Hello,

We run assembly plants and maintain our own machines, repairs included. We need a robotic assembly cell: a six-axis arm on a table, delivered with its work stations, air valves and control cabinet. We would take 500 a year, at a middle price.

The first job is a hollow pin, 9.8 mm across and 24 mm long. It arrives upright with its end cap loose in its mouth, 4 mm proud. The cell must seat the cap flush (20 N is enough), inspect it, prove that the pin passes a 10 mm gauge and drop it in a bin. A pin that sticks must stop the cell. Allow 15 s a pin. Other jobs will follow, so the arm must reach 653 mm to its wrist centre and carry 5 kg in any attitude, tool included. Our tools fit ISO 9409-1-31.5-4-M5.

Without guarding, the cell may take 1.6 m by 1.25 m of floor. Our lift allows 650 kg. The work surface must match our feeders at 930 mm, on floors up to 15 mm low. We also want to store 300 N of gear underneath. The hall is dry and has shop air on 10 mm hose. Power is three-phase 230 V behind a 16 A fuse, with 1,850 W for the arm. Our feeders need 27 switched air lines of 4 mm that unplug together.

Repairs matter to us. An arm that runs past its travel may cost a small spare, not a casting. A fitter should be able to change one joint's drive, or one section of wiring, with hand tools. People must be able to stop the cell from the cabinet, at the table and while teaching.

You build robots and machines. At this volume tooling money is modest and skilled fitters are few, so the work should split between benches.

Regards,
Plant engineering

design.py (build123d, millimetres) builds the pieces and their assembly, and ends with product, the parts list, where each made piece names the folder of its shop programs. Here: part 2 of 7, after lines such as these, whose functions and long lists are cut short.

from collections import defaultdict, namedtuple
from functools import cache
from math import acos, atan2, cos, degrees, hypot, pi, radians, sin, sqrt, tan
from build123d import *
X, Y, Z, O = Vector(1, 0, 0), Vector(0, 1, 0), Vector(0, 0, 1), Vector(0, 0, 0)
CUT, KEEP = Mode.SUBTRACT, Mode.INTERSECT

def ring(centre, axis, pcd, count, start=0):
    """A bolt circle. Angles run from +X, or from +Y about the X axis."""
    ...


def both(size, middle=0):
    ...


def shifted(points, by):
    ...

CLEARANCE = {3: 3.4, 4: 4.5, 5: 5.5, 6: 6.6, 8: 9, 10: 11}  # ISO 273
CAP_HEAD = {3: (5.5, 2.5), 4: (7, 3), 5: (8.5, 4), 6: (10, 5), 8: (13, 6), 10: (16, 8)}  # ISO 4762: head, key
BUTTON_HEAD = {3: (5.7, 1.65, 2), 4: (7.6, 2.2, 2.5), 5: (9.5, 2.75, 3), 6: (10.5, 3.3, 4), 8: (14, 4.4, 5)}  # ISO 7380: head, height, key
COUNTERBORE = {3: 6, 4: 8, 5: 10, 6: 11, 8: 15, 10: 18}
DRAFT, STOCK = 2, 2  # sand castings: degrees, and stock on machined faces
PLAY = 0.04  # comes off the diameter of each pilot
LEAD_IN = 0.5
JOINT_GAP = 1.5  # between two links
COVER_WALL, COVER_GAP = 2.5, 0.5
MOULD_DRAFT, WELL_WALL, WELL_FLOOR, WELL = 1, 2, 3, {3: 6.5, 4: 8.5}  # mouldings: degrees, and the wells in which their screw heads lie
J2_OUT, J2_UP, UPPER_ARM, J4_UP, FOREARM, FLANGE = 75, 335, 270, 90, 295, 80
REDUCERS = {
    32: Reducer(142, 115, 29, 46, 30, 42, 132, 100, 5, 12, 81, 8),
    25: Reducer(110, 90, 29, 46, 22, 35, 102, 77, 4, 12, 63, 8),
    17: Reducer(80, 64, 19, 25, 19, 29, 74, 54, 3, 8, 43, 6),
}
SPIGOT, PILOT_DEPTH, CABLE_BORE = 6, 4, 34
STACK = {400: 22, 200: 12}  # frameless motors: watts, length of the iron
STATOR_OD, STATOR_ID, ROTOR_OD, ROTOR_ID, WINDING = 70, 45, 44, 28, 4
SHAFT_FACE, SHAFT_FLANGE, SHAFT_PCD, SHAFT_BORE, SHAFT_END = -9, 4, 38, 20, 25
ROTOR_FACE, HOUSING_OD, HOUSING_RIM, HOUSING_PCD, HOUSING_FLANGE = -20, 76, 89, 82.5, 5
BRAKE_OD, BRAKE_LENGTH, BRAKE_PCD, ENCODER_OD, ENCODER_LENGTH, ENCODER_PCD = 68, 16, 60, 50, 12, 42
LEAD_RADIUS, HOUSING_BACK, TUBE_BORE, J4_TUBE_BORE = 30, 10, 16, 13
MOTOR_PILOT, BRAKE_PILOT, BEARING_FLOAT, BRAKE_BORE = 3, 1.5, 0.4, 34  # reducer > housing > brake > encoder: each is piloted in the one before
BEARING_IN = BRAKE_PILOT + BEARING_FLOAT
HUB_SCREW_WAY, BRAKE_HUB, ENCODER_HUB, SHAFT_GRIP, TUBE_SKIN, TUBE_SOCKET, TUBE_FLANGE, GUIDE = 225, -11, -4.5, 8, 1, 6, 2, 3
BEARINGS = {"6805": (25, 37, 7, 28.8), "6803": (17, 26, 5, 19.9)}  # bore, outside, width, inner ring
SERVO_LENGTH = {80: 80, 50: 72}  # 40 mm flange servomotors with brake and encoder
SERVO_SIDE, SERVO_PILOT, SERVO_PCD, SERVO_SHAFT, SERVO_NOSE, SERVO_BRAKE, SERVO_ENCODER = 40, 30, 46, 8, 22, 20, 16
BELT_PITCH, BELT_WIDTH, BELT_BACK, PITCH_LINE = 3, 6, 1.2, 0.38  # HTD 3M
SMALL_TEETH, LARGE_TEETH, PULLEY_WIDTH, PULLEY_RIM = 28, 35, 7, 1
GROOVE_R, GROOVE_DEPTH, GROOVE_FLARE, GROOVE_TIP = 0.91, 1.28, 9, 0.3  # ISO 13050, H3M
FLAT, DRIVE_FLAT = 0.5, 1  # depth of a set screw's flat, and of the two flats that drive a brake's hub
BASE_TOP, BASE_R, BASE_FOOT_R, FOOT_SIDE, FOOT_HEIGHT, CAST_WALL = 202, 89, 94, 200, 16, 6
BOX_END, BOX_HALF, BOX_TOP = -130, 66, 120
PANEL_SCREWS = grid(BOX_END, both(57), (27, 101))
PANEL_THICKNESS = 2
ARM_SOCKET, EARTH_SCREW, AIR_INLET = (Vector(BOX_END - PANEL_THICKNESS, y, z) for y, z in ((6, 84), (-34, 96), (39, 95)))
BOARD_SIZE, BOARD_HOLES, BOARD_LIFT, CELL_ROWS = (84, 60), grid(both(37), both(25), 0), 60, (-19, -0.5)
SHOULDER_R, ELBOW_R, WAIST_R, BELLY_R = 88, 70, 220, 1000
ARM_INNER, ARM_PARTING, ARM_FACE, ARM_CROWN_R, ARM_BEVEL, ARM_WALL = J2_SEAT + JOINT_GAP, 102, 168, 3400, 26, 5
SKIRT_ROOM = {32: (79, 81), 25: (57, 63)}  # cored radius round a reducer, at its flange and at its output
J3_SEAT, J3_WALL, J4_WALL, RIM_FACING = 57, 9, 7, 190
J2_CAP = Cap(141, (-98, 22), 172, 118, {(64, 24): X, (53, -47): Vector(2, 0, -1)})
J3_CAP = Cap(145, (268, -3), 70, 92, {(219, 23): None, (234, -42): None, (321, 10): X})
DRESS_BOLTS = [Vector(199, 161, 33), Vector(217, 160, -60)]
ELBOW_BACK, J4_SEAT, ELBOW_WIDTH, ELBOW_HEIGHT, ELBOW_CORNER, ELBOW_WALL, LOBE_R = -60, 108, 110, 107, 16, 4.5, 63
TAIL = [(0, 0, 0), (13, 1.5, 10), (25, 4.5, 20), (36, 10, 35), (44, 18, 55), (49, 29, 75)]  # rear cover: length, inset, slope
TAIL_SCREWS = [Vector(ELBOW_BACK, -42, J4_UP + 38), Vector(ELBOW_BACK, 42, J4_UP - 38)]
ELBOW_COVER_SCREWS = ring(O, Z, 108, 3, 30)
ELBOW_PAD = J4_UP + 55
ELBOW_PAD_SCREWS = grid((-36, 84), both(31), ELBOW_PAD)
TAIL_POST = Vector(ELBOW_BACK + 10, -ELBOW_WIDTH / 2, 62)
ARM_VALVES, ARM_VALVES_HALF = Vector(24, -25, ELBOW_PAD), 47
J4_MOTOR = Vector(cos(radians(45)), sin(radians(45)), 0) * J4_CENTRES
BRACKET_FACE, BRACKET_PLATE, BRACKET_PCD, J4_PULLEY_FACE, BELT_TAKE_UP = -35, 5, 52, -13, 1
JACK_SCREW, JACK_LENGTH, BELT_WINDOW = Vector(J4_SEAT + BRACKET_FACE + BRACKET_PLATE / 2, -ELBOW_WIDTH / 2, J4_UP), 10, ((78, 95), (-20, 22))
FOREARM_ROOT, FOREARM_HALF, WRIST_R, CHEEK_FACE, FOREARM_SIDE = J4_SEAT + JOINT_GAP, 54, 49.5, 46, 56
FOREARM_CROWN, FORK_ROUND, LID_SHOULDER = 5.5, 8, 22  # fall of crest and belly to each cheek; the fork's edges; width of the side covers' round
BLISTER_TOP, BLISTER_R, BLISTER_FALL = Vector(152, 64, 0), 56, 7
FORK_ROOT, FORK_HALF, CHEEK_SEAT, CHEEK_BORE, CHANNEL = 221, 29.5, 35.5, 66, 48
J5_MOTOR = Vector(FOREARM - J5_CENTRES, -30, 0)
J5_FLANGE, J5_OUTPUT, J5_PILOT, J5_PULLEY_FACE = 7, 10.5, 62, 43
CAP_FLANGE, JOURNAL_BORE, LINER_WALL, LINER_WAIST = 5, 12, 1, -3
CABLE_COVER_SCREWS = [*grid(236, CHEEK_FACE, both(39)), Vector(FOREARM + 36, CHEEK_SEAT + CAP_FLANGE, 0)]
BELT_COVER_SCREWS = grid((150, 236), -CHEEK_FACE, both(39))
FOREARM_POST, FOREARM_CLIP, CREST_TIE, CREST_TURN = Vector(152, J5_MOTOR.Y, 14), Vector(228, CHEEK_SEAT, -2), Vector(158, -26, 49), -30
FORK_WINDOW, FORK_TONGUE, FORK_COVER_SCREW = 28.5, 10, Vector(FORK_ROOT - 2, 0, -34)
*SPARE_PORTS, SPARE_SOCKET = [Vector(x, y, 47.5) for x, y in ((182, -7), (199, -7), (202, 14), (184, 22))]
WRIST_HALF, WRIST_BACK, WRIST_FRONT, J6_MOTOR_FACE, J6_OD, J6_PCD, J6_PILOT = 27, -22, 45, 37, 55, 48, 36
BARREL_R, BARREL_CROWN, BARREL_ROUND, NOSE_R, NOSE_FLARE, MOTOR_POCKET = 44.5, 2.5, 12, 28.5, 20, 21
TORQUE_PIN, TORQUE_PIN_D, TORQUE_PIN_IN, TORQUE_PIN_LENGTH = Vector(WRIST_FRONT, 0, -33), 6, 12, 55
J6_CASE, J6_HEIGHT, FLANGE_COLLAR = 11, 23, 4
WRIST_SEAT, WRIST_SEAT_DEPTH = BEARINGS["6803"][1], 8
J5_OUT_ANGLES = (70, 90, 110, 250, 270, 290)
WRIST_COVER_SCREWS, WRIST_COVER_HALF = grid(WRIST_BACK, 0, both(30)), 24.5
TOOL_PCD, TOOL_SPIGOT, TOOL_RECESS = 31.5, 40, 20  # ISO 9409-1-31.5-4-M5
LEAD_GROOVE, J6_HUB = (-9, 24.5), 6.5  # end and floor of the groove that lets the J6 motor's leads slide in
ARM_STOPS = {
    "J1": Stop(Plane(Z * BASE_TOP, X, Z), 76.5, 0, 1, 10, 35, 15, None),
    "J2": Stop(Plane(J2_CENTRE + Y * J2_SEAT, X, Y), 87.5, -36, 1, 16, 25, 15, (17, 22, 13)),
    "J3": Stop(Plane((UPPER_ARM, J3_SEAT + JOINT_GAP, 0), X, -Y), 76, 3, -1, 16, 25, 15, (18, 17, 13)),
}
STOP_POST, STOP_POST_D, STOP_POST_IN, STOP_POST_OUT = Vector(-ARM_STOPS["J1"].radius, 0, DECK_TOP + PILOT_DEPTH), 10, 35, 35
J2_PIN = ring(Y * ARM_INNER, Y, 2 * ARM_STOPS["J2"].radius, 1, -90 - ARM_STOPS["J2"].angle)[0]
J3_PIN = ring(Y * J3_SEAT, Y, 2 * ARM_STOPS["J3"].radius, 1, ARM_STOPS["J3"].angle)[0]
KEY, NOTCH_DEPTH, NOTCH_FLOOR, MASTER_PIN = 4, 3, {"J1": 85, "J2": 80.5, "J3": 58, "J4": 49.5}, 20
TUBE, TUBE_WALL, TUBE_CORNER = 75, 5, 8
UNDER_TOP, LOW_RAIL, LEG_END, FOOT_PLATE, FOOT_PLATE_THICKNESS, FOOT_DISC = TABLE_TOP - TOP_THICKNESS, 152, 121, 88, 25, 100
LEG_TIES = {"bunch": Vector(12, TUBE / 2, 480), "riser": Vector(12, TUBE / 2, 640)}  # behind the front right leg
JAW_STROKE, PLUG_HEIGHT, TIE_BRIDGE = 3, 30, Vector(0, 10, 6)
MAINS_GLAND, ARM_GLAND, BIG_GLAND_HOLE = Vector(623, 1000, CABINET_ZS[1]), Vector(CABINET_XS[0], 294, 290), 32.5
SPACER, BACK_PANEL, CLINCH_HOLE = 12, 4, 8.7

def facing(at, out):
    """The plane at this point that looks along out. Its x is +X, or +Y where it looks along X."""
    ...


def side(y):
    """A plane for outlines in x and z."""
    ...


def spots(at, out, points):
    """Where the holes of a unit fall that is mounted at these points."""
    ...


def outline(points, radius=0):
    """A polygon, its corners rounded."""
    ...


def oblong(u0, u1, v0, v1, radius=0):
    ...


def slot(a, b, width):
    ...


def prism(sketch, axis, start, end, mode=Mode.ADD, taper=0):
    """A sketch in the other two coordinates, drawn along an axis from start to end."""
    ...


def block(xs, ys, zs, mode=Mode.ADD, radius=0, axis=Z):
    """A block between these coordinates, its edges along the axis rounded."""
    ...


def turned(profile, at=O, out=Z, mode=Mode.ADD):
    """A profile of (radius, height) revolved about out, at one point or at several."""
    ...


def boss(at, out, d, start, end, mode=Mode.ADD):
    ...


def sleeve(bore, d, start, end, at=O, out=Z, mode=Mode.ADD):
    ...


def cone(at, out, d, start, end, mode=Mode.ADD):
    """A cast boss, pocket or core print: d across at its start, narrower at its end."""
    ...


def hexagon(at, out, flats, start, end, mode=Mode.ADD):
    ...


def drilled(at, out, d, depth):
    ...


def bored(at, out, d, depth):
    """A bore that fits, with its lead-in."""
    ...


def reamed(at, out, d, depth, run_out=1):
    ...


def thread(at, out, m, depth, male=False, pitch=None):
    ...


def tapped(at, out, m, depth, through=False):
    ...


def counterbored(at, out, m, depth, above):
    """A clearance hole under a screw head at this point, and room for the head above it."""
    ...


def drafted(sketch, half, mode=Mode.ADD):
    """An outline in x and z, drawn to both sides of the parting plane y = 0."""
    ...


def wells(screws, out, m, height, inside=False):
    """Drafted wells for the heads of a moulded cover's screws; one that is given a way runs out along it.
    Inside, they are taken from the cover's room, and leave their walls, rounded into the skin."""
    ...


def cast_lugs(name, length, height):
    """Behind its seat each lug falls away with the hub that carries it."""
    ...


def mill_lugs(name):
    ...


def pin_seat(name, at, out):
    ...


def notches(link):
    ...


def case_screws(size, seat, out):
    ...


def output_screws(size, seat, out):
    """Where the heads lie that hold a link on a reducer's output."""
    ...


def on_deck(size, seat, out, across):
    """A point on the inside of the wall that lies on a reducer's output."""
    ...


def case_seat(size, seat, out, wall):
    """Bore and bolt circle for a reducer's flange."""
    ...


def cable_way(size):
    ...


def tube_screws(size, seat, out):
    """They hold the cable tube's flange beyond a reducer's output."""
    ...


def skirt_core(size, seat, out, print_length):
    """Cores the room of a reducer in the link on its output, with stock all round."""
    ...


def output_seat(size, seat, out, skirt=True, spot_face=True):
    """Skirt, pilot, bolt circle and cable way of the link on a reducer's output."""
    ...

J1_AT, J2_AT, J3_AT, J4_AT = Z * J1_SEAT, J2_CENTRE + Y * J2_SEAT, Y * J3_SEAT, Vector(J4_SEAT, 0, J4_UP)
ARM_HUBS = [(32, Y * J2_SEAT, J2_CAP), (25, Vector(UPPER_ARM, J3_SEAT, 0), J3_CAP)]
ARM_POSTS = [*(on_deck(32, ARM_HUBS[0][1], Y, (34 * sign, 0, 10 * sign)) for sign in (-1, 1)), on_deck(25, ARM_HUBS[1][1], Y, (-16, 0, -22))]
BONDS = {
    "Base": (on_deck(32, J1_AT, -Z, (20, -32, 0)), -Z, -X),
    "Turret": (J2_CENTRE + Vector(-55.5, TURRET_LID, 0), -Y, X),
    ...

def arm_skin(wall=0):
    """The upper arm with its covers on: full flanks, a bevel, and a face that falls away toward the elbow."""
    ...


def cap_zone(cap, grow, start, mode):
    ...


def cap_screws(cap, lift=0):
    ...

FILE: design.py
@cache
def upper_arm_blank():
    with BuildPart() as p:
        add(arm_skin())
        cast_lugs("J3", 22, ARM_PARTING - J3_SEAT - JOINT_GAP)
        for bolt in DRESS_BOLTS:
            cone(bolt, Y, 18, -22, STOCK)
        for (_, seat, cap), radius in zip(ARM_HUBS, (SHOULDER_R - 4.5, ELBOW_R - 4.2)):
            length = ARM_INNER - seat.Y
            turned([(0, -STOCK), (radius - length * 0.28, -STOCK), (radius, length), (0, length)], seat + Y * JOINT_GAP, Y)
            cone(Vector(cap.centre[0], 0, cap.centre[1]), Y, 2 * (cap.radius - STOCK), ARM_FACE + 2, cap.seat + STOCK, CUT)
    return p.part


@cache
def upper_arm_cores():
    with BuildPart() as p:
        add(arm_skin(ARM_WALL))
        for size, seat, cap in ARM_HUBS:
            unit, top, outer = REDUCERS[size], REDUCERS[size].height + REDUCERS[size].wall + STOCK, SKIRT_ROOM[size][1] + ARM_WALL
            turned([(0, 0), (outer, 0), (outer, unit.height + 1), (unit.pilot / 2 + 5, unit.height + 1), (unit.pilot / 2 - 3, top), (0, top)], seat, Y, CUT)
            cap_zone(cap, ARM_WALL, cap.seat - 9, CUT)
        boss(DRESS_BOLTS, Y, 18, -19, 0, CUT)
        for size, seat, cap in ARM_HUBS:
            (mouth, root), floor = SKIRT_ROOM[size], REDUCERS[size].height - STOCK - PILOT_DEPTH
            cone(Vector(seat.X, cap.seat, 0), Y, cap.window + 1, -12, 30)
            skirt_core(size, seat, Y, 25)
            turned([(0, 4), (mouth, 4), (root, floor - 3), (root - 3, floor), (0, floor)], seat, Y)
        boss(J2_PIN, Y, ARM_STOPS["J2"].pin + 14, 0, ARM_STOPS["J2"].pin_in + 8, CUT)
    return [p.part]


def make_upper_arm():
    with BuildPart() as p:
        add(upper_arm_blank())
        add(upper_arm_cores(), mode=CUT)
        for size, seat, cap in ARM_HUBS:
            boss(seat + Y * JOINT_GAP, -Y, RIM_FACING, 0, 5, CUT)
            output_seat(size, seat, Y)
            cap_zone(cap, 0, cap.seat, CUT)
            tapped(cap_screws(cap), Y, 3, 6)
        boss(DRESS_BOLTS, Y, 20, 0, 5, CUT)
        tapped(DRESS_BOLTS, Y, 8, 12)
        tapped(ARM_POSTS, Y, 3, 8, through=True)
        pin_seat("J2", J2_PIN, -Y)
        mill_lugs("J3")
        tapped(*BONDS["Upper arm"][:2], 4, 8, through=True)
        notches("Upper arm")
    return p.part


def axis_cover(cap):
    """It carries on the upper arm's skin."""
    centre, height = Vector(cap.centre[0], cap.seat, cap.centre[1]), ARM_FACE + 2 - cap.seat
    with BuildPart() as p:
        for wall, mode in ((0, Mode.ADD), (COVER_WALL, CUT)):
            edge = cap.radius - COVER_GAP - wall
            with BuildPart(mode=mode):
                add(arm_skin(wall))
                turned([(0, 0), (edge, 0), (edge - height * tan(radians(MOULD_DRAFT)), height), (0, height)], centre, Y, KEEP)
                wells([(at, way if wall else None) for at, way in zip(cap_screws(cap), cap.screws.values())], Y, 3, height, inside=mode == CUT)
        drilled(cap_screws(cap), -Y, CLEARANCE[3], WELL_FLOOR)
    return p.part


def make_j2_cover():
    return axis_cover(J2_CAP)


def make_j3_cover():
    return axis_cover(J3_CAP)


def elbow_section(inset=0, corner=None):
    """Across the elbow housing, in y and z. Top and bottom fall away from the parting line."""
    w, h = ELBOW_WIDTH / 2 - inset, ELBOW_HEIGHT / 2 - inset
    low = h - w * tan(radians(1.5))
    with BuildSketch() as sketch:
        with Locations((0, J4_UP)):
            Polygon((0, -h), (w, -low), (w, low), (0, h), (-w, low), (-w, -low), align=None)
        fillet([v for v in sketch.vertices() if abs(v.X) > 1], corner or ELBOW_CORNER - inset)
    return sketch.sketch


@cache
def elbow_blank():
    face = J3_SEAT + STOCK
    with BuildPart() as p:
        prism(elbow_section(), X, ELBOW_BACK - 8, J4_SEAT + 8)
        with BuildSketch(mode=Mode.PRIVATE) as gusset:
            Polygon((30, -10), (57, -10), (84, 45), (30, 45), align=None)
            with Locations((89, 8)):
                Circle(30, mode=CUT)
        drafted(gusset.sketch, 40)
        drafted(oblong(ELBOW_BACK - STOCK - 2, J4_SEAT + STOCK + 2, -100, 200), 70, KEEP)
        turned([(0, -face), (LOBE_R - 1.5, -face), (LOBE_R, 0), (LOBE_R - 1.5, face), (0, face)], O, Y)
        prism(slot((0.7 * J3_PIN.X, 0.7 * J3_PIN.Z), (J3_PIN.X, J3_PIN.Z), ARM_STOPS["J3"].pin + 12), Y, 0, face, taper=DRAFT)
        for x in {s.X for s in ELBOW_PAD_SCREWS}:
            drafted(oblong(x - 8, x + 8, ELBOW_PAD - 6, ELBOW_PAD + STOCK + 1), 37)
    return p.part


@cache
def elbow_cores():
    flange = J3_SEAT - J3_WALL
    with BuildPart() as p:
        prism(elbow_section(ELBOW_WALL), X, ELBOW_BACK - 35, J4_SEAT - 7)
        boss(TAIL_SCREWS, X, 20, -3, 14, CUT)
        boss(O, Y, 2 * (LOBE_R - CAST_WALL), -flange, flange)
        cone(O, Y, 87, 40, J3_SEAT + 25)
        cone(O, -Y, 96, 40, J3_SEAT + 25)
        boss(J4_AT, X, 59, -10, 35)
        drafted(oblong(ELBOW_BACK - 30, J4_SEAT + 30, -100, 200), 90, KEEP)
    return [p.part]


def make_elbow():
    with BuildPart() as p:
        add(elbow_blank())
        add(elbow_cores(), mode=CUT)
        block((-80, J4_SEAT), both(J3_SEAT), (-80, ELBOW_PAD), KEEP)
        block((-80, ELBOW_BACK), both(60), (25, 160), CUT)
        case_seat(25, J3_AT, Y, J3_WALL)
        case_seat(17, J4_AT, X, J4_WALL)
        tapped(spots(Y * -J3_SEAT, -Y, ELBOW_COVER_SCREWS), -Y, 4, 9)
        tapped(TAIL_SCREWS, -X, 4, 9)
        tapped(ELBOW_PAD_SCREWS, Z, 4, 7, through=True)
        block(both(ARM_VALVES_HALF + 2, ARM_VALVES.X), both(14, ARM_VALVES.Y), (ELBOW_PAD - 9, ELBOW_PAD), CUT, 5.5)
        block(*BELT_WINDOW, (ELBOW_PAD - 9, ELBOW_PAD), CUT, 5.5)  # the J4 belt is led on and its tension is measured here
        tapped(JACK_SCREW, -Y, 4, ELBOW_WALL, through=True)
        tapped(TAIL_POST, -Y, 3, ELBOW_WALL, through=True)
        pin_seat("J3", J3_PIN, Y)
        tapped(*BONDS["Elbow"][:2], 4, J3_WALL, through=True)
        notches("Elbow")
    return p.part


def make_j4_cover():
    length, scallops = TAIL[-1][0], [(at, Vector(0, at.Y, at.Z - J4_UP)) for at in TAIL_SCREWS]
    with BuildPart() as p:
        for wall, mode in ((0, Mode.ADD), (COVER_WALL, CUT)):
            rows = [(x - wall * sin(radians(slope)), inset + wall * cos(radians(slope)), inset / 4) for x, inset, slope in TAIL]
            with BuildPart(mode=mode):
                loft([(Plane.YZ.offset(ELBOW_BACK - x) * Pos(0, -drop) * elbow_section(inset, ELBOW_CORNER + drop - wall)).face() for x, inset, drop in rows])
                wells(scallops, -X, 4, length, inside=mode == CUT)
        drilled(TAIL_SCREWS, X, CLEARANCE[4], WELL_FLOOR)
    return p.part


def forearm_outline(inset=0, root=FOREARM_ROOT):
    """Straight flanks that close in on the round end at the wrist."""
    length, drop = FOREARM - FOREARM_ROOT, FOREARM_HALF - WRIST_R
    normal, radius = Vector(drop, length).normalized(), WRIST_R - inset
    tip = Vector(FOREARM, 0) + normal * radius
    heel = tip.Y + (tip.X - root) * drop / length
    with BuildSketch() as sketch:
        with BuildLine():
            Polyline((tip.X, tip.Y), (root, heel), (root, -heel), (tip.X, -tip.Y))
            ThreePointArc((tip.X, -tip.Y), (FOREARM + radius, 0), (tip.X, tip.Y))
        make_face()
    return sketch.sketch


MOTOR_BAY, BAY_HALF = (J4_SEAT + REDUCERS[17].height + REDUCERS[17].wall, FORK_ROOT - 6), 42


@cache
def forearm_blank():
    """Crest and belly are crowned, and the fork is rounded all along its edge."""
    face = CHEEK_FACE + STOCK
    with BuildPart() as p:
        loft([(side(y) * forearm_outline(FOREARM_CROWN * (y / CHEEK_FACE) ** 2, FOREARM_ROOT - 10)).face() for y in (-face, 0, face)])
        fork_gap(CUT)
        skin = p.faces().filter_by(GeomType.BSPLINE)
        gap = [f for f in p.faces() - skin if f.center().X > FORK_ROOT - 1 and abs(f.center().Y) < face - 1]
        fillet([e for f in gap for e in f.edges() if e in skin.edges()], FORK_ROUND)
        drafted(oblong(FOREARM_ROOT - STOCK - 2, 400, *both(80)), 60, KEEP)
        prism(oblong(J5_MOTOR.X - 24, FOREARM, *both(CHANNEL / 2 - STOCK), 8), Y, -face, -CHEEK_SEAT - STOCK, CUT, DRAFT)
        prism(oblong(J5_MOTOR.X, FOREARM, *both(CHANNEL / 2 - STOCK)), Y, face, CHEEK_SEAT + STOCK, CUT, DRAFT)
        for out in (Y, -Y):
            cone(X * FOREARM, out, REDUCERS[17].od - 3, face, CHEEK_SEAT + STOCK, CUT)
    return p.part


def fork_gap(mode=Mode.ADD, grow=0):
    prism(slot((FORK_ROOT + FORK_HALF, 0), (400, 0), 2 * (FORK_HALF + grow)), Z, -80, 80, mode)


def fork_print():
    """The block of core sand that forms the fork's gap and its rounded edges."""
    with BuildPart() as p:
        fork_gap(grow=FORK_ROUND + 1)
        drafted(oblong(200, FOREARM + 70, *both(72)), CHEEK_FACE, KEEP)
    return p.part


@cache
def forearm_cores():
    bay = oblong(MOTOR_BAY[0] + STOCK, MOTOR_BAY[1] - STOCK, *both(BAY_HALF), 11)
    with BuildPart() as p:
        skirt_core(17, X * J4_SEAT, X, 50)
        drafted(oblong(J4_SEAT - 45, 200, *both(72)), 50, KEEP)
        prism(bay, Y, J5_MOTOR.Y + STOCK, CHEEK_FACE + STOCK)
        prism(bay, Y, CHEEK_FACE + STOCK, CHEEK_FACE + 25, taper=DRAFT)
        block((MOTOR_BAY[1] - STOCK, FORK_ROOT + FORK_HALF), both(FORK_WINDOW), both(FORK_WINDOW), radius=10, axis=X)  # the driver's way to the screws of J4
        prism(slot((0, 0), (0, FORK_COVER_SCREW.Z), FORK_TONGUE + 2), X, FORK_COVER_SCREW.X, FORK_ROOT + 5)
    return [p.part]


def make_forearm():
    web = CHEEK_SEAT + J5_MOTOR.Y
    with BuildPart() as p:
        add(forearm_blank())
        add(forearm_cores(), mode=CUT)
        block((FOREARM_ROOT, 400), both(CHEEK_FACE), both(70), KEEP)
        block(MOTOR_BAY, (J5_MOTOR.Y, 60), both(39), CUT, 9.5, Y)
        output_seat(17, X * J4_SEAT, X, spot_face=False)
        for out, count, start in ((-Y, 8, 0), (Y, 4, 45)):
            seat = X * FOREARM + out * CHEEK_SEAT
            block((J5_MOTOR.X - 26, FOREARM), (seat.Y, out.Y * 60), both(CHANNEL / 2), CUT, 8, Y)
            bored(X * FOREARM + out * CHEEK_FACE, out, REDUCERS[17].od, CHEEK_FACE - CHEEK_SEAT)
            drilled(seat, out, CHEEK_BORE, 10)
            tapped(ring(seat, Y, REDUCERS[17].case_pcd, count, start), out, 3, CHEEK_SEAT - FORK_HALF, through=True)
        for spot, width in [(J5_MOTOR, SERVO_PILOT + 0.5), *((s, CLEARANCE[3]) for s in ring(J5_MOTOR, Y, SERVO_PCD, 4, 45))]:
            prism(slot((spot.X - BELT_TAKE_UP, spot.Z), (spot.X + BELT_TAKE_UP, spot.Z), width), Y, J5_MOTOR.Y, J5_MOTOR.Y - web, CUT)  # slots to tension the belt
        tapped(CABLE_COVER_SCREWS[:2], Y, 3, 7)
        tapped(BELT_COVER_SCREWS, -Y, 3, 7)
        tapped(FOREARM_POST, Y, 3, 7)
        tapped(FOREARM_CLIP, Y, 3, CHEEK_SEAT - FORK_WINDOW, through=True)
        tapped(FORK_COVER_SCREW, X, 3, FORK_COVER_SCREW.X - MOTOR_BAY[1] + 2, through=True)
        boss(ring(CREST_TIE, Z, TIE_BRIDGE.Y, 1, 90 + CREST_TURN), Z, 20, 0, 6, CUT)
        tapped(CREST_TIE, Z, 3, CREST_TIE.Z - BAY_HALF, through=True)
        for at, seat in ((SPARE_PORTS, 11), (SPARE_SOCKET, 18)):
            boss(at, Z, seat, 0, 6, CUT)
            tapped(at, Z, 5, SPARE_SOCKET.Z - BAY_HALF + 0.5, through=True)
        tapped(*BONDS["Forearm"][:2], 4, 9)
        notches("Forearm")
    return p.part


def make_fork_cover():
    """It fills the window in the fork's root, flush with it, and is screwed down by its tongue"""
    half, (x, _, z) = FORK_WINDOW - COVER_GAP, FORK_COVER_SCREW
    with BuildPart() as p:
        prism(oblong(*both(half), *both(half), 10), X, FORK_ROOT - COVER_WALL - 0.5, FORK_ROOT + 16, taper=MOULD_DRAFT)
        fork_gap(KEEP, COVER_WALL)
        fork_gap(CUT)
        prism(slot((0, 5 - half), (0, z), FORK_TONGUE), X, x, FORK_ROOT + 0.5)
        drilled(FORK_COVER_SCREW, -X, CLEARANCE[3], COVER_WALL)
    return p.part


def lid_skin(out, wall):
    """From the cheek's edge a quarter oval rises to the lid's face."""
    rows = []
    for angle in map(radians, range(0, 81, 16)):
        rise = (FOREARM_SIDE - CHEEK_FACE - wall) * sin(angle) / sin(radians(80))
        inset = FOREARM_CROWN + wall + (LID_SHOULDER - wall) * (1 - cos(angle)) + rise * 2 * FOREARM_CROWN / CHEEK_FACE
        rows.append((side((CHEEK_FACE + rise) * out.Y) * forearm_outline(inset, FOREARM_ROOT - 10)).face())
    loft(rows)


def blister(wall):
    """Room for the harness where it leaves J4: a dome that runs out toward the root."""
    radius, along = BLISTER_R - wall, Vector(cos(radians(BLISTER_FALL)), sin(radians(BLISTER_FALL)))
    plane = Plane(BLISTER_TOP - Y * BLISTER_R, along, -Z)
    with BuildPart() as dome:
        with BuildSketch(plane):
            SlotCenterPoint((-BLISTER_R, 0), (0, 0), 2 * radius)
            split(bisect_by=Plane.XZ, keep=Keep.BOTTOM)
        revolve(axis=Axis(plane.origin, along))
        block((FOREARM_ROOT - 10, FORK_ROOT), (CHEEK_FACE + 4 - wall, 80), both(BLISTER_R), KEEP)
    add(dome.part)


def side_cover(out, screws):
    """A crowned lid on a cheek of the forearm."""
    seats = [Vector(at.X, CHEEK_FACE * out.Y, at.Z) for at in screws]
    with BuildPart() as p:
        for wall, mode in ((0, Mode.ADD), (COVER_WALL, CUT)):
            with BuildPart(mode=mode):
                lid_skin(out, wall)
                if out == Y:
                    blister(wall)
                prism(oblong(FOREARM_ROOT + wall, 400, *both(80)), Y, seats[0].Y, 80 * out.Y, KEEP, DRAFT)
                wells([(at, (Z * at.Z if at.Z else X) if wall else None) for at in seats], out, 3, 12, inside=mode == CUT)
        for at, seat in zip(screws, seats):
            if at != seat:
                cone(seat, -out, 7.5, 0, (seat - at).length)
            drilled(at, -out, CLEARANCE[3], (seat - at).length + WELL_FLOOR)
    return p.part


def make_cable_cover():
    return side_cover(Y, CABLE_COVER_SCREWS)


def make_belt_cover():
    return side_cover(-Y, BELT_COVER_SCREWS)


def j5_output_screws(y):
    return [ring(Y * y, Y, REDUCERS[17].out_pcd, 1, angle)[0] for angle in J5_OUT_ANGLES]


def wrist_barrel(wall=0):
    """A crowned barrel about J5 with well rounded edges."""
    half, edge = WRIST_HALF + STOCK - wall, BARREL_R - BARREL_CROWN - wall
    with BuildPart() as p:
        with BuildSketch() as section:
            with BuildLine():
                ThreePointArc((edge, -half), (BARREL_R - wall, 0), (edge, half))
                Polyline((edge, half), (0, half), (0, -half), (edge, -half))
            make_face()
            fillet(section.vertices().group_by(Axis.X)[-1], BARREL_ROUND - wall)
        revolve(axis=Axis.Y)
    return p.part


@cache
def wrist_blank():
    """The barrel runs out into a cone for J6."""
    slope = tan(radians(NOSE_FLARE))
    with BuildPart() as p:
        add(wrist_barrel())
        turned([(0, 0), (NOSE_R, 0), (NOSE_R + 25 * slope, WRIST_FRONT - 25), (NOSE_R - 5 * slope, WRIST_FRONT + 5), (0, WRIST_FRONT + 5)], O, X)
        boss(TORQUE_PIN, X, TORQUE_PIN_D + 8, -30, 5)
        drafted(oblong(WRIST_BACK - STOCK - 1, WRIST_FRONT + STOCK + 1, *both(60)), WRIST_HALF + STOCK, KEEP)
    return p.part


@cache
def wrist_cores():
    with BuildPart() as p:
        prism(oblong(*both(MOTOR_POCKET - STOCK), *both(MOTOR_POCKET), 9), X, WRIST_BACK - 35, J6_MOTOR_FACE - STOCK)
        boss(O, X, SERVO_PILOT - 2 * STOCK, 0, WRIST_FRONT + 35)
        drafted(oblong(WRIST_BACK - 30, WRIST_FRONT + 30, *both(MOTOR_POCKET - STOCK)), 30, KEEP)
    return [p.part]


def make_wrist_housing():
    output = J5_OUTPUT - CHEEK_SEAT
    with BuildPart() as p:
        add(wrist_blank())
        block((WRIST_BACK, WRIST_FRONT), both(WRIST_HALF), both(60), KEEP)
        block((WRIST_BACK, J6_MOTOR_FACE), both(MOTOR_POCKET), both(MOTOR_POCKET), CUT, 7.5, X)
        block((WRIST_BACK, LEAD_GROOVE[0]), (15, LEAD_GROOVE[1]), both(5), CUT, 3.5, X)
        drilled(Vector(MASTER_PIN, WRIST_HALF, 0), Y, KEY, 8)
        bored(X * WRIST_FRONT, X, J6_PILOT, 2.5)
        drilled(X * WRIST_FRONT, X, SERVO_PILOT, 10)
        counterbored(ring(X * (J6_MOTOR_FACE + 3), X, SERVO_PCD, 4, 45), X, 3, 3, 6)
        tapped(ring(X * WRIST_FRONT, X, J6_PCD, 6, 30), X, 3, 5.5)
        reamed(TORQUE_PIN, X, TORQUE_PIN_D, TORQUE_PIN_IN)
        bored(Y * -WRIST_HALF, -Y, J5_PILOT, WRIST_HALF + output)
        counterbored(j5_output_screws(output + 20), Y, 3, 20, 35)
        bored(Y * WRIST_HALF, Y, WRIST_SEAT, WRIST_SEAT_DEPTH)
        tapped(WRIST_COVER_SCREWS, -X, 3, 6)
    return p.part


def make_wrist_cover():
    """It closes the barrel's round behind the J6 motor."""
    scallops = [(at, Z * at.Z) for at in WRIST_COVER_SCREWS]
    with BuildPart() as p:
        for wall, mode in ((0, Mode.ADD), (WELL_WALL, CUT)):
            with BuildPart(mode=mode):
                add(wrist_barrel(wall))
                prism(oblong(*both(WRIST_COVER_HALF - wall), *both(60)), X, WRIST_BACK, -60, KEEP, DRAFT)
                fillet([e for e in edges() if e.center().X < WRIST_BACK - 1 and abs(e.center().Y) > WRIST_COVER_HALF - wall - 1], 1.5 * WELL_WALL - wall)
                wells(scallops, -X, 3, BARREL_R, inside=mode == CUT)
        drilled(WRIST_COVER_SCREWS, X, CLEARANCE[3], WELL_FLOOR)
    return p.part


# ================================================================ Drives
# Teeth and rollers of the bought reducers are left out


def flat(d, start, end, mode=CUT):
    """The flat on a shaft along z, toward +x."""
    block((d / 2 - FLAT, d / 2 + 0.2), both(d / 4 + 1), (start, end), mode)


def drive_flats(start, end, mode=CUT):
    """The two flats on a rotor shaft's tail. With ADD, the lands in a hub's bore that bear on them."""
    land = SHAFT_END / 2 - DRIVE_FLAT + (0 if mode == CUT else PLAY / 2)
    for sign in (1, -1):
        block(sorted((sign * land, sign * (SHAFT_END / 2 + 0.2))), both(SHAFT_END / 4), (start, end), mode)


def pilot_ring(bore, seat, length, at, out):
    """A spigot that centres its piece in a seat."""
    r = (seat - PLAY) / 2
    turned([(bore / 2, 0), (r, 0), (r, length - 0.3), (r - 0.3, length), (bore / 2, length)], at, out)


def make_flexspline(size):
    unit = REDUCERS[size]
    shaft, pilot, cup = unit.shaft / 2 + 0.05, (unit.pilot - PLAY) / 2, unit.spline / 2
    with BuildPart() as p:
        turned([(shaft, -SPIGOT), (pilot - LEAD_IN, -SPIGOT), (pilot, LEAD_IN - SPIGOT), (pilot, 0), (unit.od / 2, 0), (unit.od / 2, 5), (cup, 5),
                (cup, unit.height - 7), (cup - 0.8, unit.height - 7), (cup - 0.8, 3), (shaft, 3)])
        if size > 17:
            pilot_ring(STATOR_OD - 8, STATOR_OD, MOTOR_PILOT, Z * -SPIGOT, -Z)
        drilled(case_screws(size, Z * 5, Z), Z, CLEARANCE[unit.screw], 5)
        tapped(bracket_legs(-SPIGOT) if size == 17 else housing_screws(-SPIGOT), -Z, 3, 7)
    return p.part


def raceway(unit, play):
    """The vee of a crossed roller bearing."""
    r, middle, depth = unit.pilot / 2 + play, (unit.flange + 1) / 2, unit.pilot / 30
    return [(r, middle - depth), (r + depth, middle), (r, middle + depth)]


def make_output_bearing(size):
    unit = REDUCERS[size]
    bore, top = unit.pilot / 2 + 0.03, unit.flange
    with BuildPart() as p:
        turned([(bore, 5), *raceway(unit, 0.03), (bore, top - 4), (bore + 2, top - 4), (bore + 2, top), (unit.od / 2, top), (unit.od / 2, 5)])
        drilled(case_screws(size, Z * top, Z), Z, CLEARANCE[unit.screw], top)
    return p.part


def make_lip_seal(size):
    unit = REDUCERS[size]
    bore, top = unit.pilot / 2 + 0.03, unit.flange
    with BuildPart() as p:
        turned([(bore + 1, top - 4), (bore + 2, top - 4), (bore + 2, top), (bore + 0.8, top), (bore - 0.05, top - 2)])
    return p.part


def make_circular_spline(size):
    unit = REDUCERS[size]
    shaft, pilot, cup, top = unit.shaft / 2 + 0.05, (unit.pilot - PLAY) / 2, unit.spline / 2 + 0.05, unit.height
    with BuildPart() as p:
        turned([(cup + 1, 5.3), (pilot, 5.3), *raceway(unit, -PLAY / 2), (pilot, top - LEAD_IN), (pilot - LEAD_IN, top), (shaft, top), (shaft, top - 6),
                (cup, top - 6), (cup, top - 18), (cup + 1, top - 18)])
        tapped(shifted(output_screws(size, O, Z), Z * -unit.wall), Z, unit.screw, unit.wall + 2)
    return p.part

def make_wave_generator(size):
    unit = REDUCERS[size]
    shaft, plug, top = unit.shaft / 2, unit.spline / 2 - 0.85, unit.height
    end = J4_PULLEY_FACE - PULLEY_WIDTH if size == 17 else SHAFT_FACE
    with BuildPart() as p:
        turned([(unit.bore / 2, end), (shaft, end), (shaft, top - 17), (plug, top - 17), (plug, top - 6.1), (shaft, top - 6.1), (shaft, top - 1), (unit.bore / 2, top - 1)])
        sleeve(unit.shaft - 1, unit.shaft + 6, 3.1, 6)
        if size == 17:
            flat(unit.shaft, end, -SPIGOT - 0.5)
        else:
            counterbored(ring(Z * (end + SHAFT_GRIP), Z, SHAFT_PCD, 4), Z, 3, SHAFT_GRIP, top)
    return p.part


def housing_screws(z):
    return ring(Z * z, Z, HOUSING_PCD, 4, 45)


def brake_screws(z):
    return ring(Z * z, Z, BRAKE_PCD, 3, 60)


def encoder_screws(z):
    return ring(Z * z, Z, ENCODER_PCD, 2, 90)


def brake_post(z):
    return ring(Z * z, Z, 2 * LEAD_RADIUS, 1, 120)[0]


def motor_back(watts):
    return ROTOR_FACE - STACK[watts] - WINDING - 11


def shaft_end(watts):
    return motor_back(watts) - BRAKE_LENGTH - ENCODER_LENGTH


def make_rotor_shaft(watts):
    bore, _, width, _ = BEARINGS["6805"]
    back, pilot, flange = motor_back(watts), (REDUCERS[32].bore - PLAY) / 2, SHAFT_FACE - SHAFT_FLANGE
    seat, tail, end, shoulder = (ROTOR_ID - PLAY) / 2, (SHAFT_END - PLAY) / 2, shaft_end(watts), back + BEARING_IN + width
    with BuildPart() as p:
        turned([(SHAFT_BORE / 2 + 1, SHAFT_FACE + 3), (pilot - LEAD_IN, SHAFT_FACE + 3), (pilot, SHAFT_FACE + 2.5), (pilot, SHAFT_FACE), (23, SHAFT_FACE), (23, flange),
                (15.5, flange), (15.5, ROTOR_FACE), (seat, ROTOR_FACE), (seat, shoulder + LEAD_IN), (seat - LEAD_IN, shoulder), (bore / 2 + 0.005, shoulder),
                (bore / 2 + 0.005, back), (tail, back - 1), (tail, end + LEAD_IN), (tail - LEAD_IN, end), (SHAFT_BORE / 2 + 1, end), (SHAFT_BORE / 2, end + 1),
                (SHAFT_BORE / 2, SHAFT_FACE + 2)])
        drive_flats(end, back - 2)
        tapped(ring(Z * SHAFT_FACE, Z, SHAFT_PCD, 4), Z, 3, SHAFT_FLANGE, through=True)
    return p.part


def make_motor_housing(watts):
    """The bearing's outer ring floats along its seat, between the shoulder and the brake's pilot."""
    _, seat, width, _ = BEARINGS["6805"]
    back, iron, flange = motor_back(watts), ROTOR_FACE - STACK[watts], -SPIGOT - HOUSING_FLANGE
    shoulder = back + BEARING_IN + width + BEARING_FLOAT
    with BuildPart() as p:
        turned([(STATOR_OD / 2 + LEAD_IN, -SPIGOT), (HOUSING_RIM / 2, -SPIGOT), (HOUSING_RIM / 2, flange), (HOUSING_OD / 2, flange), (HOUSING_OD / 2, back + 1),
                (HOUSING_OD / 2 - 1, back), (seat / 2 + LEAD_IN, back), (seat / 2, back + LEAD_IN), (seat / 2, shoulder), (seat / 2 - 1, shoulder),
                (seat / 2 - 1, back + HOUSING_BACK), (STATOR_OD / 2 - 1, back + HOUSING_BACK), (STATOR_OD / 2 - 1, iron), (STATOR_OD / 2, iron),
                (STATOR_OD / 2, -SPIGOT - LEAD_IN)])
        drilled(housing_screws(-SPIGOT), Z, CLEARANCE[3], HOUSING_FLANGE)
        lead_way(6.5, back, back + HOUSING_BACK, CUT)
        tapped(brake_screws(back), -Z, 3, HOUSING_BACK, through=True)
    return p.part


def tube_bore(size):
    return J4_TUBE_BORE if size == 17 else TUBE_BORE


def make_cable_tube(size):
    """Fast to the link on the reducer's output, it keeps the harness off the spinning shaft."""
    end = {32: shaft_end(400) - GUIDE, 25: shaft_end(200) - GUIDE, 17: BRACKET_FACE + 2}[size]
    with BuildPart() as p:
        sleeve(tube_bore(size), tube_bore(size) + 2 * TUBE_SKIN, end, on_deck(size, O, Z, O).Z)
    return p.part


def make_tube_flange(size):
    """The cable tube is cemented into its socket, under a bell mouth. Its seat is z = 0."""
    way, bore = cable_way(size) / 2, tube_bore(size) / 2
    socket = bore + TUBE_SKIN + PLAY
    with BuildPart() as p:
        prism(slot((0, -way - 5), (0, way + 5), 9), Z, 0, TUBE_FLANGE)
        boss(O, Z, 2 * way + 4, 0, TUBE_FLANGE)
        cone(O, -Z, 2 * (socket + 2.2), 0, TUBE_SOCKET)
        turned([(way - 2.8, 0), (way - 0.2, 0), (way - 0.4, -2.5), (way - 2.6, -2.5)])
        turned([(0, -TUBE_SOCKET), (socket + 0.06, -TUBE_SOCKET), (socket, -3), (socket, 0), (bore, 0), (bore + 0.5, 1.2), (bore + 2, TUBE_FLANGE), (0, TUBE_FLANGE)], mode=CUT)
        drilled([Vector(at.X, at.Y) for at in tube_screws(size, O, Z)], -Z, CLEARANCE[3], TUBE_FLANGE)
    return p.part


def make_tube_guide():
    """Under the encoder's screws, it catches the free end of the cable tube half way to the spinning shaft. Its back is z = 0."""
    bore = (TUBE_BORE / 2 + TUBE_SKIN + SHAFT_BORE / 2) / 2
    with BuildPart() as p:
        block(both(15), both(ENCODER_PCD / 2 + 4), (-GUIDE, 0), radius=10)
        turned([(0, 0), (SHAFT_END / 2 + 0.7, 0), (SHAFT_END / 2 + 0.7, -1), (bore + 1, -1), (bore, -2), (bore, -GUIDE), (0, -GUIDE)], mode=CUT)
        drilled(encoder_screws(0), Z, CLEARANCE[3], GUIDE)
    return p.part


def lead_way(width, start, end, mode):
    prism(slot((LEAD_RADIUS, -4), (LEAD_RADIUS, 4), width), Z, start, end, mode)


def make_stator(watts):
    with BuildPart() as p:
        sleeve(STATOR_ID, STATOR_OD - PLAY, ROTOR_FACE - STACK[watts], ROTOR_FACE)
        sleeve(STATOR_ID + 3, STATOR_OD - 4, ROTOR_FACE - STACK[watts] - WINDING, ROTOR_FACE + WINDING)
        lead_way(5.5, motor_back(watts) - BRAKE_LENGTH, ROTOR_FACE - STACK[watts] - WINDING, Mode.ADD)  # ends in its socket
    return p.part


def make_rotor(watts):
    with BuildPart() as p:
        sleeve(ROTOR_ID, ROTOR_OD, ROTOR_FACE - STACK[watts], ROTOR_FACE)
    return p.part


def hub_screw_way(z):
    boss(Z * z, ring(O, Z, 2, 1, HUB_SCREW_WAY)[0], 4, 0, BRAKE_OD, CUT)


def brake_ring(spacer):
    """It stands on the motor housing's back, at z = 0, piloted in the bearing's seat."""
    with BuildPart() as p:
        sleeve(BRAKE_BORE, BRAKE_OD, -BRAKE_LENGTH, 0)
        pilot_ring(BRAKE_BORE, BEARINGS["6805"][1], BRAKE_PILOT, O, Z)
        if not spacer:
            boss(O, Z, 52, -8.1, -3.9, CUT)
            hub_screw_way(BRAKE_HUB)
        block((LEAD_RADIUS - 3.5, BRAKE_OD), both(7.5), (-BRAKE_LENGTH, 0), CUT, 3.5)
        drilled(brake_screws(0), Z, CLEARANCE[3], BRAKE_LENGTH)
        tapped([*encoder_screws(-BRAKE_LENGTH), brake_post(-BRAKE_LENGTH)], -Z, 3, 6)
    return p.part


def make_brake():
    return brake_ring(False)


def make_encoder_spacer():
    """Takes the place of the brake on J1."""
    return brake_ring(True)


def hub_screw_hole(d, z):
    """For the set screw that bears on the shaft's flat."""
    tapped(Vector(d / 2, 0, z), X, 3, (d - SHAFT_END) / 2 + DRIVE_FLAT, through=True)


def make_brake_disc():
    """Its double-D bore carries the torque; the set screw only sets its place. The lining floats on the hub, and is drawn in one with it"""
    with BuildPart() as p:
        sleeve(SHAFT_END, 51, -8, -4)
        sleeve(SHAFT_END, BRAKE_BORE - 1, BRAKE_HUB - 2.5, -8)
        drive_flats(BRAKE_HUB - 2.5, -4, Mode.ADD)
        hub_screw_hole(BRAKE_BORE - 1, BRAKE_HUB)
    return p.part


def make_encoder():
    with BuildPart() as p:
        sleeve(SHAFT_END + 2, ENCODER_OD, -ENCODER_LENGTH, 0)
        pilot_ring(SHAFT_END + 2, BRAKE_BORE, BRAKE_PILOT, O, Z)
        boss(O, Z, 36, -7.1, -1.9, CUT)
        hub_screw_way(ENCODER_HUB)
        drilled(encoder_screws(0), Z, CLEARANCE[3], ENCODER_LENGTH)
        block((16, 22), both(8), (-ENCODER_LENGTH - 3, -ENCODER_LENGTH))  # socket
    return p.part


def make_encoder_disc():
    with BuildPart() as p:
        sleeve(SHAFT_END, 35, *both(2.5, ENCODER_HUB))
        hub_screw_hole(35, ENCODER_HUB)
    return p.part


def servo_case(start, end):
    block(both(SERVO_SIDE / 2), both(SERVO_SIDE / 2), (start, end), radius=5.5)


def servo_back(watts):
    return SERVO_BRAKE + SERVO_ENCODER - SERVO_LENGTH[watts]


SERVO_SOCKET = Vector(SERVO_SIDE / 2 + 3.5, -7, -44)


def make_servo_stator(watts):
    back = servo_back(watts)
    with BuildPart() as p:
        servo_case(back, 0)
        boss(O, Z, SERVO_PILOT - PLAY, 0, 2.5)
        boss(O, Z, 21, back + 3, -5, CUT)
        boss(O, Z, SERVO_SHAFT + 0.06, back, 3, CUT)
        tapped(ring(O, Z, SERVO_PCD, 4, 45), Z, 3, 7)
        if watts == 80:
            block(both(3.5, SERVO_SOCKET.X), both(7, SERVO_SOCKET.Y), (SERVO_SOCKET.Z, SERVO_SOCKET.Z + 12))
    return p.part


def make_servo_rotor(watts):
    with BuildPart() as p:
        boss(O, Z, SERVO_SHAFT - 0.02, 6 - SERVO_LENGTH[watts], SERVO_NOSE)
        boss(O, Z, 20, servo_back(watts) + 3.1, -5.1)
        flat(SERVO_SHAFT, 5, SERVO_NOSE)
    return p.part


def make_servo_brake(watts):
    with BuildPart() as p:
        servo_case(servo_back(watts) - SERVO_BRAKE, servo_back(watts))
        drilled(O, Z, SERVO_SHAFT + 1, SERVO_LENGTH[watts])
    return p.part


def make_servo_encoder(watts):
    with BuildPart() as p:
        servo_case(-SERVO_LENGTH[watts], SERVO_ENCODER - SERVO_LENGTH[watts])
        chamfer(p.faces().sort_by(Axis.Z)[0].edges(), 2)
        drilled(O, Z, SERVO_SHAFT + 1, SERVO_LENGTH[watts] - 5)
    return p.part


def pulley_radius(teeth):
    return round(teeth * BELT_PITCH / (2 * pi) - PITCH_LINE, 2)


def pulley(teeth, bore, rim, screw_z):
    """Its teeth stand on z = 0, over the rim that guides the belt."""
    r = pulley_radius(teeth)
    flank = Vector(cos(radians(GROOVE_FLARE)), sin(radians(GROOVE_FLARE)))
    low = X * (r - GROOVE_DEPTH + GROOVE_R) + Z.cross(flank) * GROOVE_R
    high = low + flank
    with BuildSketch() as groove:
        with BuildLine():
            ThreePointArc((low.X, low.Y), (r - GROOVE_DEPTH, 0), (low.X, -low.Y))
            Polyline((low.X, -low.Y), (high.X, -high.Y), (high.X, high.Y), (low.X, low.Y))
        make_face()
    with BuildPart() as p:
        with BuildSketch() as toothed:
            Circle(r)
            with PolarLocations(0, teeth):
                add(groove.sketch, mode=CUT)
            fillet([v for v in toothed.vertices() if hypot(v.X, v.Y) > r - 0.01], GROOVE_TIP)
        extrude(amount=PULLEY_WIDTH)
        boss(O, Z, 2 * r + 3, -rim, 0)
        turned([(0, -rim), (bore / 2 + 0.3, -rim), (bore / 2, 0.3 - rim), (bore / 2, PULLEY_WIDTH - 0.3), (bore / 2 + 0.3, PULLEY_WIDTH), (0, PULLEY_WIDTH)], mode=CUT)
        tapped(Vector(r + 1.5, 0, screw_z), X, 3, r + 2 - bore / 2, through=True)
    return p.part


def make_small_pulley():
    return pulley(SMALL_TEETH, SERVO_SHAFT, PULLEY_RIM, PULLEY_WIDTH / 2)


def make_hollow_pulley():
    return pulley(LARGE_TEETH, REDUCERS[17].shaft, 6, -3)


def make_belt(teeth, centres):
    """From a pulley at the origin to a small one on +x. Its teeth are left off"""
    with BuildPart() as p:
        for grow, mode in ((BELT_BACK, Mode.ADD), (0, CUT)):
            a, b = pulley_radius(teeth) + grow, pulley_radius(SMALL_TEETH) + grow
            u = (a - b) / centres
            v = sqrt(1 - u * u)
            with BuildSketch(Plane.XY.offset((PULLEY_WIDTH - BELT_WIDTH) / 2)):
                with BuildLine():
                    ThreePointArc((a * u, a * v), (-a, 0), (a * u, -a * v))
                    Line((a * u, -a * v), (centres + b * u, -b * v))
                    ThreePointArc((centres + b * u, -b * v), (centres + b, 0), (centres + b * u, b * v))
                    Line((centres + b * u, b * v), (a * u, a * v))
                make_face()
            extrude(amount=BELT_WIDTH, mode=mode)
    return p.part


def bracket_legs(z):
    return ring(Z * z, Z, BRACKET_PCD, 4, 45)[1:]


def make_j4_motor_bracket():
    leg, far, top = abs(bracket_legs(0)[0].X) + 5.5, J4_MOTOR.X + SERVO_SIDE / 2 + 0.5, BRACKET_FACE + BRACKET_PLATE
    tongue = JACK_SCREW.Y + JACK_LENGTH
    with BuildPart() as p:
        prism(outline([(-leg, -leg), (leg, -leg), (far, 2), (far, far), (2, far), (-leg, leg), (tongue, 7), (tongue, -7)], 5), Z, BRACKET_FACE, top)
        boss(bracket_legs(0), Z, 9, top, -SPIGOT)
        drilled(bracket_legs(-SPIGOT), Z, COUNTERBORE[3], -SPIGOT - top)
        for at in bracket_legs(0):  # the jack screw pushes the bracket along these slots to tension the belt
            ends = [at + J4_MOTOR.normalized() * way for way in both(BELT_TAKE_UP)]
            prism(slot(*((end.X, end.Y) for end in ends), CLEARANCE[3]), Z, BRACKET_FACE, top, CUT)
        drilled(Z * top, Z, J4_TUBE_BORE + 5, BRACKET_PLATE)
        drilled(J4_MOTOR + Z * top, Z, SERVO_PILOT + 0.2, BRACKET_PLATE)
        drilled(ring(J4_MOTOR + Z * top, Z, SERVO_PCD, 4, 45), Z, CLEARANCE[3], BRACKET_PLATE)
    return p.part


def make_j5_reducer_case():
    unit = REDUCERS[17]
    with BuildPart() as p:
        sleeve(SERVO_SHAFT + 0.06, unit.od - PLAY, -J5_FLANGE, 0)
        sleeve(J5_PILOT, CHEEK_BORE - 1, 0, 5)
        turned([(0, -4), (32.5, -4), (32.5, -1), (J5_PILOT / 2 + 0.03, -1), (J5_PILOT / 2 + 0.03, 5), (0, 5)], mode=CUT)
        drilled(ring(O, Z, unit.case_pcd, unit.count), Z, CLEARANCE[3], J5_FLANGE)
    return p.part


def make_j5_reducer_output():
    r = (J5_PILOT - PLAY) / 2
    with BuildPart() as p:
        turned([(21.1, -3.95), (32.45, -3.95), (32.45, -1.05), (r, -1.05), (r, J5_OUTPUT), (0, J5_OUTPUT), (0, 6), (21.1, 6)])
        tapped([Vector(s.X, s.Z, J5_OUTPUT) for s in j5_output_screws(0)], Z, 3, 7)
    return p.part


def make_j5_wave_generator():
    end = CHEEK_SEAT - J5_PULLEY_FACE - PULLEY_RIM - PULLEY_WIDTH
    with BuildPart() as p:
        boss(O, Z, 42, -3.9, 5.9)
        boss(O, Z, SERVO_SHAFT - 0.02, end, 0)
        flat(SERVO_SHAFT, end, -J5_FLANGE - 0.2)
    return p.part


def make_journal_cap():
    bore, _, width, inner = BEARINGS["6803"]
    shoulder, rim, journal = WRIST_HALF - CHEEK_SEAT, (REDUCERS[17].od - PLAY) / 2, bore / 2 + 0.005  # k6
    with BuildPart() as p:
        turned([(JOURNAL_BORE / 2 + LEAD_IN, shoulder - width), (journal - LEAD_IN, shoulder - width), (journal, shoulder - width + LEAD_IN), (journal, shoulder),
                (inner / 2 - 0.3, shoulder), (inner / 2 - 0.3, -5), (32, -5), (32, 0), (rim - LEAD_IN, 0), (rim, LEAD_IN), (rim, CAP_FLANGE), (31, CAP_FLANGE), (25, -1),
                (JOURNAL_BORE / 2 + 2, -1), (JOURNAL_BORE / 2, -3), (JOURNAL_BORE / 2, shoulder - width + LEAD_IN)])
        drilled(ring(Z * CAP_FLANGE, Z, REDUCERS[17].case_pcd, 4, 45), Z, CLEARANCE[3], CAP_FLANGE)
        tapped(Vector(CABLE_COVER_SCREWS[2].X - FOREARM, 0, CAP_FLANGE), Z, 3, CAP_FLANGE, through=True)
        drilled(X * MASTER_PIN, Z, KEY, 6)
    return p.part


def make_journal_liner():
    """It keeps the J6 motor's wires off the cap's bore and its edges."""
    end, skin = WRIST_HALF - CHEEK_SEAT - BEARINGS["6803"][2], JOURNAL_BORE / 2 - 0.15
    bore, rim, top = skin - LINER_WALL, MASTER_PIN - 3, LINER_WALL - 1
    with BuildPart() as p:
        turned([(bore + 0.1, end), (skin - 0.08, end), (skin, -5.5), (skin, -2.9), (skin + 1.9, -1), (rim, -1), (rim, top), (bore + 2.6, top), (bore + 0.8, top - 1.2),
                (bore, LINER_WAIST)])
    return p.part


def make_j6_reducer_case():
    with BuildPart() as p:
        pilot = (J6_PILOT - PLAY) / 2
        turned([(16.25, -2), (pilot, -2), (pilot, 0), (J6_OD / 2, 0), (J6_OD / 2, J6_CASE), (18.5, J6_CASE), (18.5, 8), (20, 6.5), (18.5, 5), (18.5, 1), (16.25, 1)])
        counterbored(ring(Z * 7.5, Z, J6_PCD, 6, 30), Z, 3, 8, 4)
    return p.part


def make_j6_reducer_output():
    with BuildPart() as p:
        turned([(16.1, 1.1), (18.45, 1.1), (18.45, 5), (19.95, 6.5), (18.45, 8), (18.45, J6_CASE + 0.5), (J6_OD / 2 + 0.5, J6_CASE + 0.5), (J6_OD / 2 + 0.5, J6_HEIGHT),
                (10, J6_HEIGHT), (10, J6_HEIGHT - 3), (0, J6_HEIGHT - 3), (0, 15), (6, 15), (6, 12), (16.1, 12)])
        drilled(ring(Z * J6_HEIGHT, Z, J6_PCD, 6, 30), Z, 6.2, 12)  # the way to the case's screws
        tapped(ring(Z * J6_HEIGHT, Z, J6_PCD, 6), Z, 3, 8)
    return p.part


def make_j6_wave_generator():
    with BuildPart() as p:
        sleeve(SERVO_SHAFT + 0.02, 32, 1.1, 11.9)
        tapped(Vector(16, 0, J6_HUB), X, 3, 12.5, through=True)
    return p.part


def make_tool_flange():
    """ISO 9409-1-31.5-4-M5. Its face is z = 0."""
    back, pilot, spigot = WRIST_FRONT + J6_HEIGHT - FLANGE, 10 - PLAY / 2, TOOL_SPIGOT / 2 - 0.01
    with BuildPart() as p:
        turned([(0, back - 2.5), (pilot - LEAD_IN, back - 2.5), (pilot, back - 2), (pilot, back), (28, back), (28, back + FLANGE_COLLAR - LEAD_IN),
                (28 - LEAD_IN, back + FLANGE_COLLAR), (spigot, back + FLANGE_COLLAR), (spigot, -LEAD_IN), (spigot - LEAD_IN, 0), (0, 0)])
        bored(O, Z, TOOL_RECESS, 6)
        tapped(ring(O, Z, TOOL_PCD, 4, 45), Z, 5, 8)
        reamed(Y * TOOL_PCD / 2, Z, 5, 7)
        drilled(ring(Z * (back + FLANGE_COLLAR), Z, J6_PCD, 6), Z, CLEARANCE[3], FLANGE_COLLAR)
    return p.part


BOARD_PLACE = facing(Vector(BOX_END + BOARD_LIFT, 0, 53), X).location
BOARD_PILLARS = [Vector(BOX_END, h.X, h.Y + BOARD_PLACE.position.Z) for h in BOARD_HOLES]


def make_connector_panel():
    with BuildPart() as p:
        block((BOX_END - PANEL_THICKNESS, BOX_END), both(BOX_HALF - 2), (12, BOX_TOP - 3), radius=5, axis=X)
        drilled(PANEL_SCREWS, X, CLEARANCE[4], PANEL_THICKNESS)
        drilled(BOARD_PILLARS, X, CLEARANCE[3], PANEL_THICKNESS)
        drilled(ARM_SOCKET, -X, BIG_GLAND_HOLE, PANEL_THICKNESS)
        drilled(AIR_INLET, -X, 12.5, PANEL_THICKNESS)
        drilled(EARTH_SCREW, -X, CLEARANCE[4], PANEL_THICKNESS)
    return p.part


def make_backup_board():
    with BuildPart() as p:
        block(both(BOARD_SIZE[0] / 2), both(BOARD_SIZE[1] / 2), (0, 1.6))
        drilled(BOARD_HOLES, -Z, 3.2, 1.6)
        drilled([Vector(23.25 * sign, y - 6 * sign) for y in CELL_ROWS for sign in (1, -1)], -Z, 2.65, 1.6)  # pegs of the cell holders
    return p.part


# ================================================================ Standard parts


def make_cap_screw(m, length):
    (head, key), tip = CAP_HEAD[m], min(0.12 * m, 0.6)
    with BuildPart() as p:
        turned([(0, -length), (m / 2 - tip, -length), (m / 2, tip - length), (m / 2, 0), (head / 2, 0), (head / 2, 0.9 * m), (0.45 * head, m), (0, m)])
        hexagon(O, Z, key, 0.45 * m, m, CUT)
    return p.part


def make_button_screw(m, length):
    (head, height, key), tip = BUTTON_HEAD[m], min(0.12 * m, 0.6)
    with BuildPart() as p:
        turned([(0, -length), (m / 2 - tip, -length), (m / 2, tip - length), (m / 2, 0), (head / 2, 0),
                (head / 2, 0.15 * height), (0.45 * head, 0.4 * height), (0.23 * head, height), (0, height)])
        hexagon(O, Z, key, 0.4 * height, height, CUT)
    return p.part


def make_set_screw(m, length):
    with BuildPart() as p:
        turned([(0, -length), (0.38 * m, -length), (m / 2, 0.12 * m - length), (m / 2, 0), (0, 0)])
        hexagon(O, Z, m / 2, -1.6, 0, CUT)
    return p.part


def make_nut(m, flats, height, pitch=None):
    with BuildPart() as p:
        hexagon(O, Z, flats, 0, height)
        turned([(m / 2, 0), (flats / 2, 0), (flats * 0.6, flats * 0.06), (flats * 0.6, height - flats * 0.06), (flats / 2, height), (m / 2, height)], mode=KEEP)
        if pitch:
            thread(O, -Z, m, height, pitch=pitch)
    return p.part


def make_washer(bore, d, thickness):
    with BuildPart() as p:
        sleeve(bore, d, 0, thickness)
    return p.part


def make_clinch_nut():
    with BuildPart() as p:
        turned([(3, -0.9), (CLINCH_HOLE / 2, -0.9), (CLINCH_HOLE / 2, 0), (5.5, 0), (5.5, 4), (3, 4)])
    return p.part


def make_diamond_pin(d, length):
    """Its shank is pressed in. Its head slides, and is relieved along x, toward the round fit."""
    with BuildPart() as p:
        add(make_dowel(d - PLAY, length))
        boss(O, Z, d + 0.02, 1, length / 2)  # p6
        for sign in (1, -1):
            prism(outline([(sign * x * d, y * d) for x, y in ((0.1, -0.5), (1, -0.5), (1, 0.5), (0.1, 0.5), (0.35, 0))]), Z, length / 2, length, CUT)
    return p.part


def make_dowel(d, length):
    with BuildPart() as p:
        boss(O, Z, d, 0, length)
        chamfer(p.edges().filter_by(GeomType.CIRCLE), LEAD_IN)
    return p.part


def make_stop_buffer(name):
    with BuildPart() as p:
        Box(*ARM_STOPS[name].buffer)
    return p.part


def make_stop_post():
    """From h9 bright bar that is sold quenched and tempered, so that it bends far before it breaks"""
    return make_dowel(STOP_POST_D - PLAY, STOP_POST_IN + STOP_POST_OUT)


def make_spare_fitting():
    """A push-in fitting with its blanking pin."""
    with BuildPart() as p:
        hexagon(O, Z, 9, 0, 6)
        turned([(0, -4), (2.5, -4), (2.5, 0), (4.3, 0), (4.3, 13), (3, 13), (3, 14), (5, 14), (5, 16), (2, 16), (2, 19), (0, 19)])
        thread(O, Z, 5, 4, male=True)
    return p.part


def make_blanking_cap():
    with BuildPart() as p:
        turned([(0, -4), (2.5, -4), (2.5, 0), (8.5, 0), (8.5, 6), (7, 7), (7, 10), (8.5, 11), (8.5, 17), (7, 19), (0, 19)])
        thread(O, Z, 5, 4, male=True)
    return p.part


def make_bearing_ring(name, outer):
    """The balls are left out"""
    bore, outside, width, inner = BEARINGS[name]
    with BuildPart() as p:
        sleeve(*((inner + 0.1, outside) if outer else (bore, inner)), 0, width)
    return p.part


def make_pillar(length):
    with BuildPart() as p:
        hexagon(O, Z, 5.5, 0, length)
        boss(O, Z, 3, -5, 0)
        thread(O, Z, 3, 5, male=True)
        tapped(Z * length, Z, 3, 8)
    return p.part


# ================================================================ Table


def tube(axis, start, end, size=TUBE):
    for inset, mode in ((0, Mode.ADD), (TUBE_WALL, CUT)):
        half = size / 2 - inset
        prism(oblong(-half, half, -half, half, TUBE_CORNER - inset), axis, start, end, mode)


def folded(path, thickness, axis, start, end):
    """Sheet folded square along a path. The path is its outside and turns left; the inner radius is one thickness."""
    points = [Vector(*p) for p in path]
    lefts = [Z.cross(b - a).normalized() * thickness for a, b in zip(points, points[1:])]
    inner = [p + a + b for p, a, b in zip(points, [O, *lefts], [*lefts, O])]
    with BuildSketch() as sketch:
        Polygon(*[(p.X, p.Y) for p in points + inner[::-1]], align=None)
        for corners, radius in ((points[1:-1], 2 * thickness), (inner[1:-1], thickness)):
            fillet([v for v in sketch.vertices() if any((Vector(v) - c).length < 0.01 for c in corners)], radius)
    prism(sketch.sketch, axis, start, end)


def make_leg():
    with BuildPart() as p:
        tube(Z, LEG_END, UNDER_TOP)
    return p.part


def make_loom_leg():
    """The front right leg, which carries the cables up to the top."""
    with BuildPart() as p:
        add(make_leg())
        tapped(list(LEG_TIES.values()), Y, 3, TUBE_WALL, through=True)
    return p.part


def rail(axis, length, screws=(), aside=O):
    """Its middle is the origin. The vent lets the air out in welding."""
    with BuildPart() as p:
        tube(axis, *both(length / 2))
        drilled(Z * -TUBE / 2, -Z, 6.6, TUBE_WALL)
        if screws:
            tapped([axis * s + aside + Z * TUBE / 2 for s in screws], Z, 5, TUBE_WALL, through=True)
    return p.part
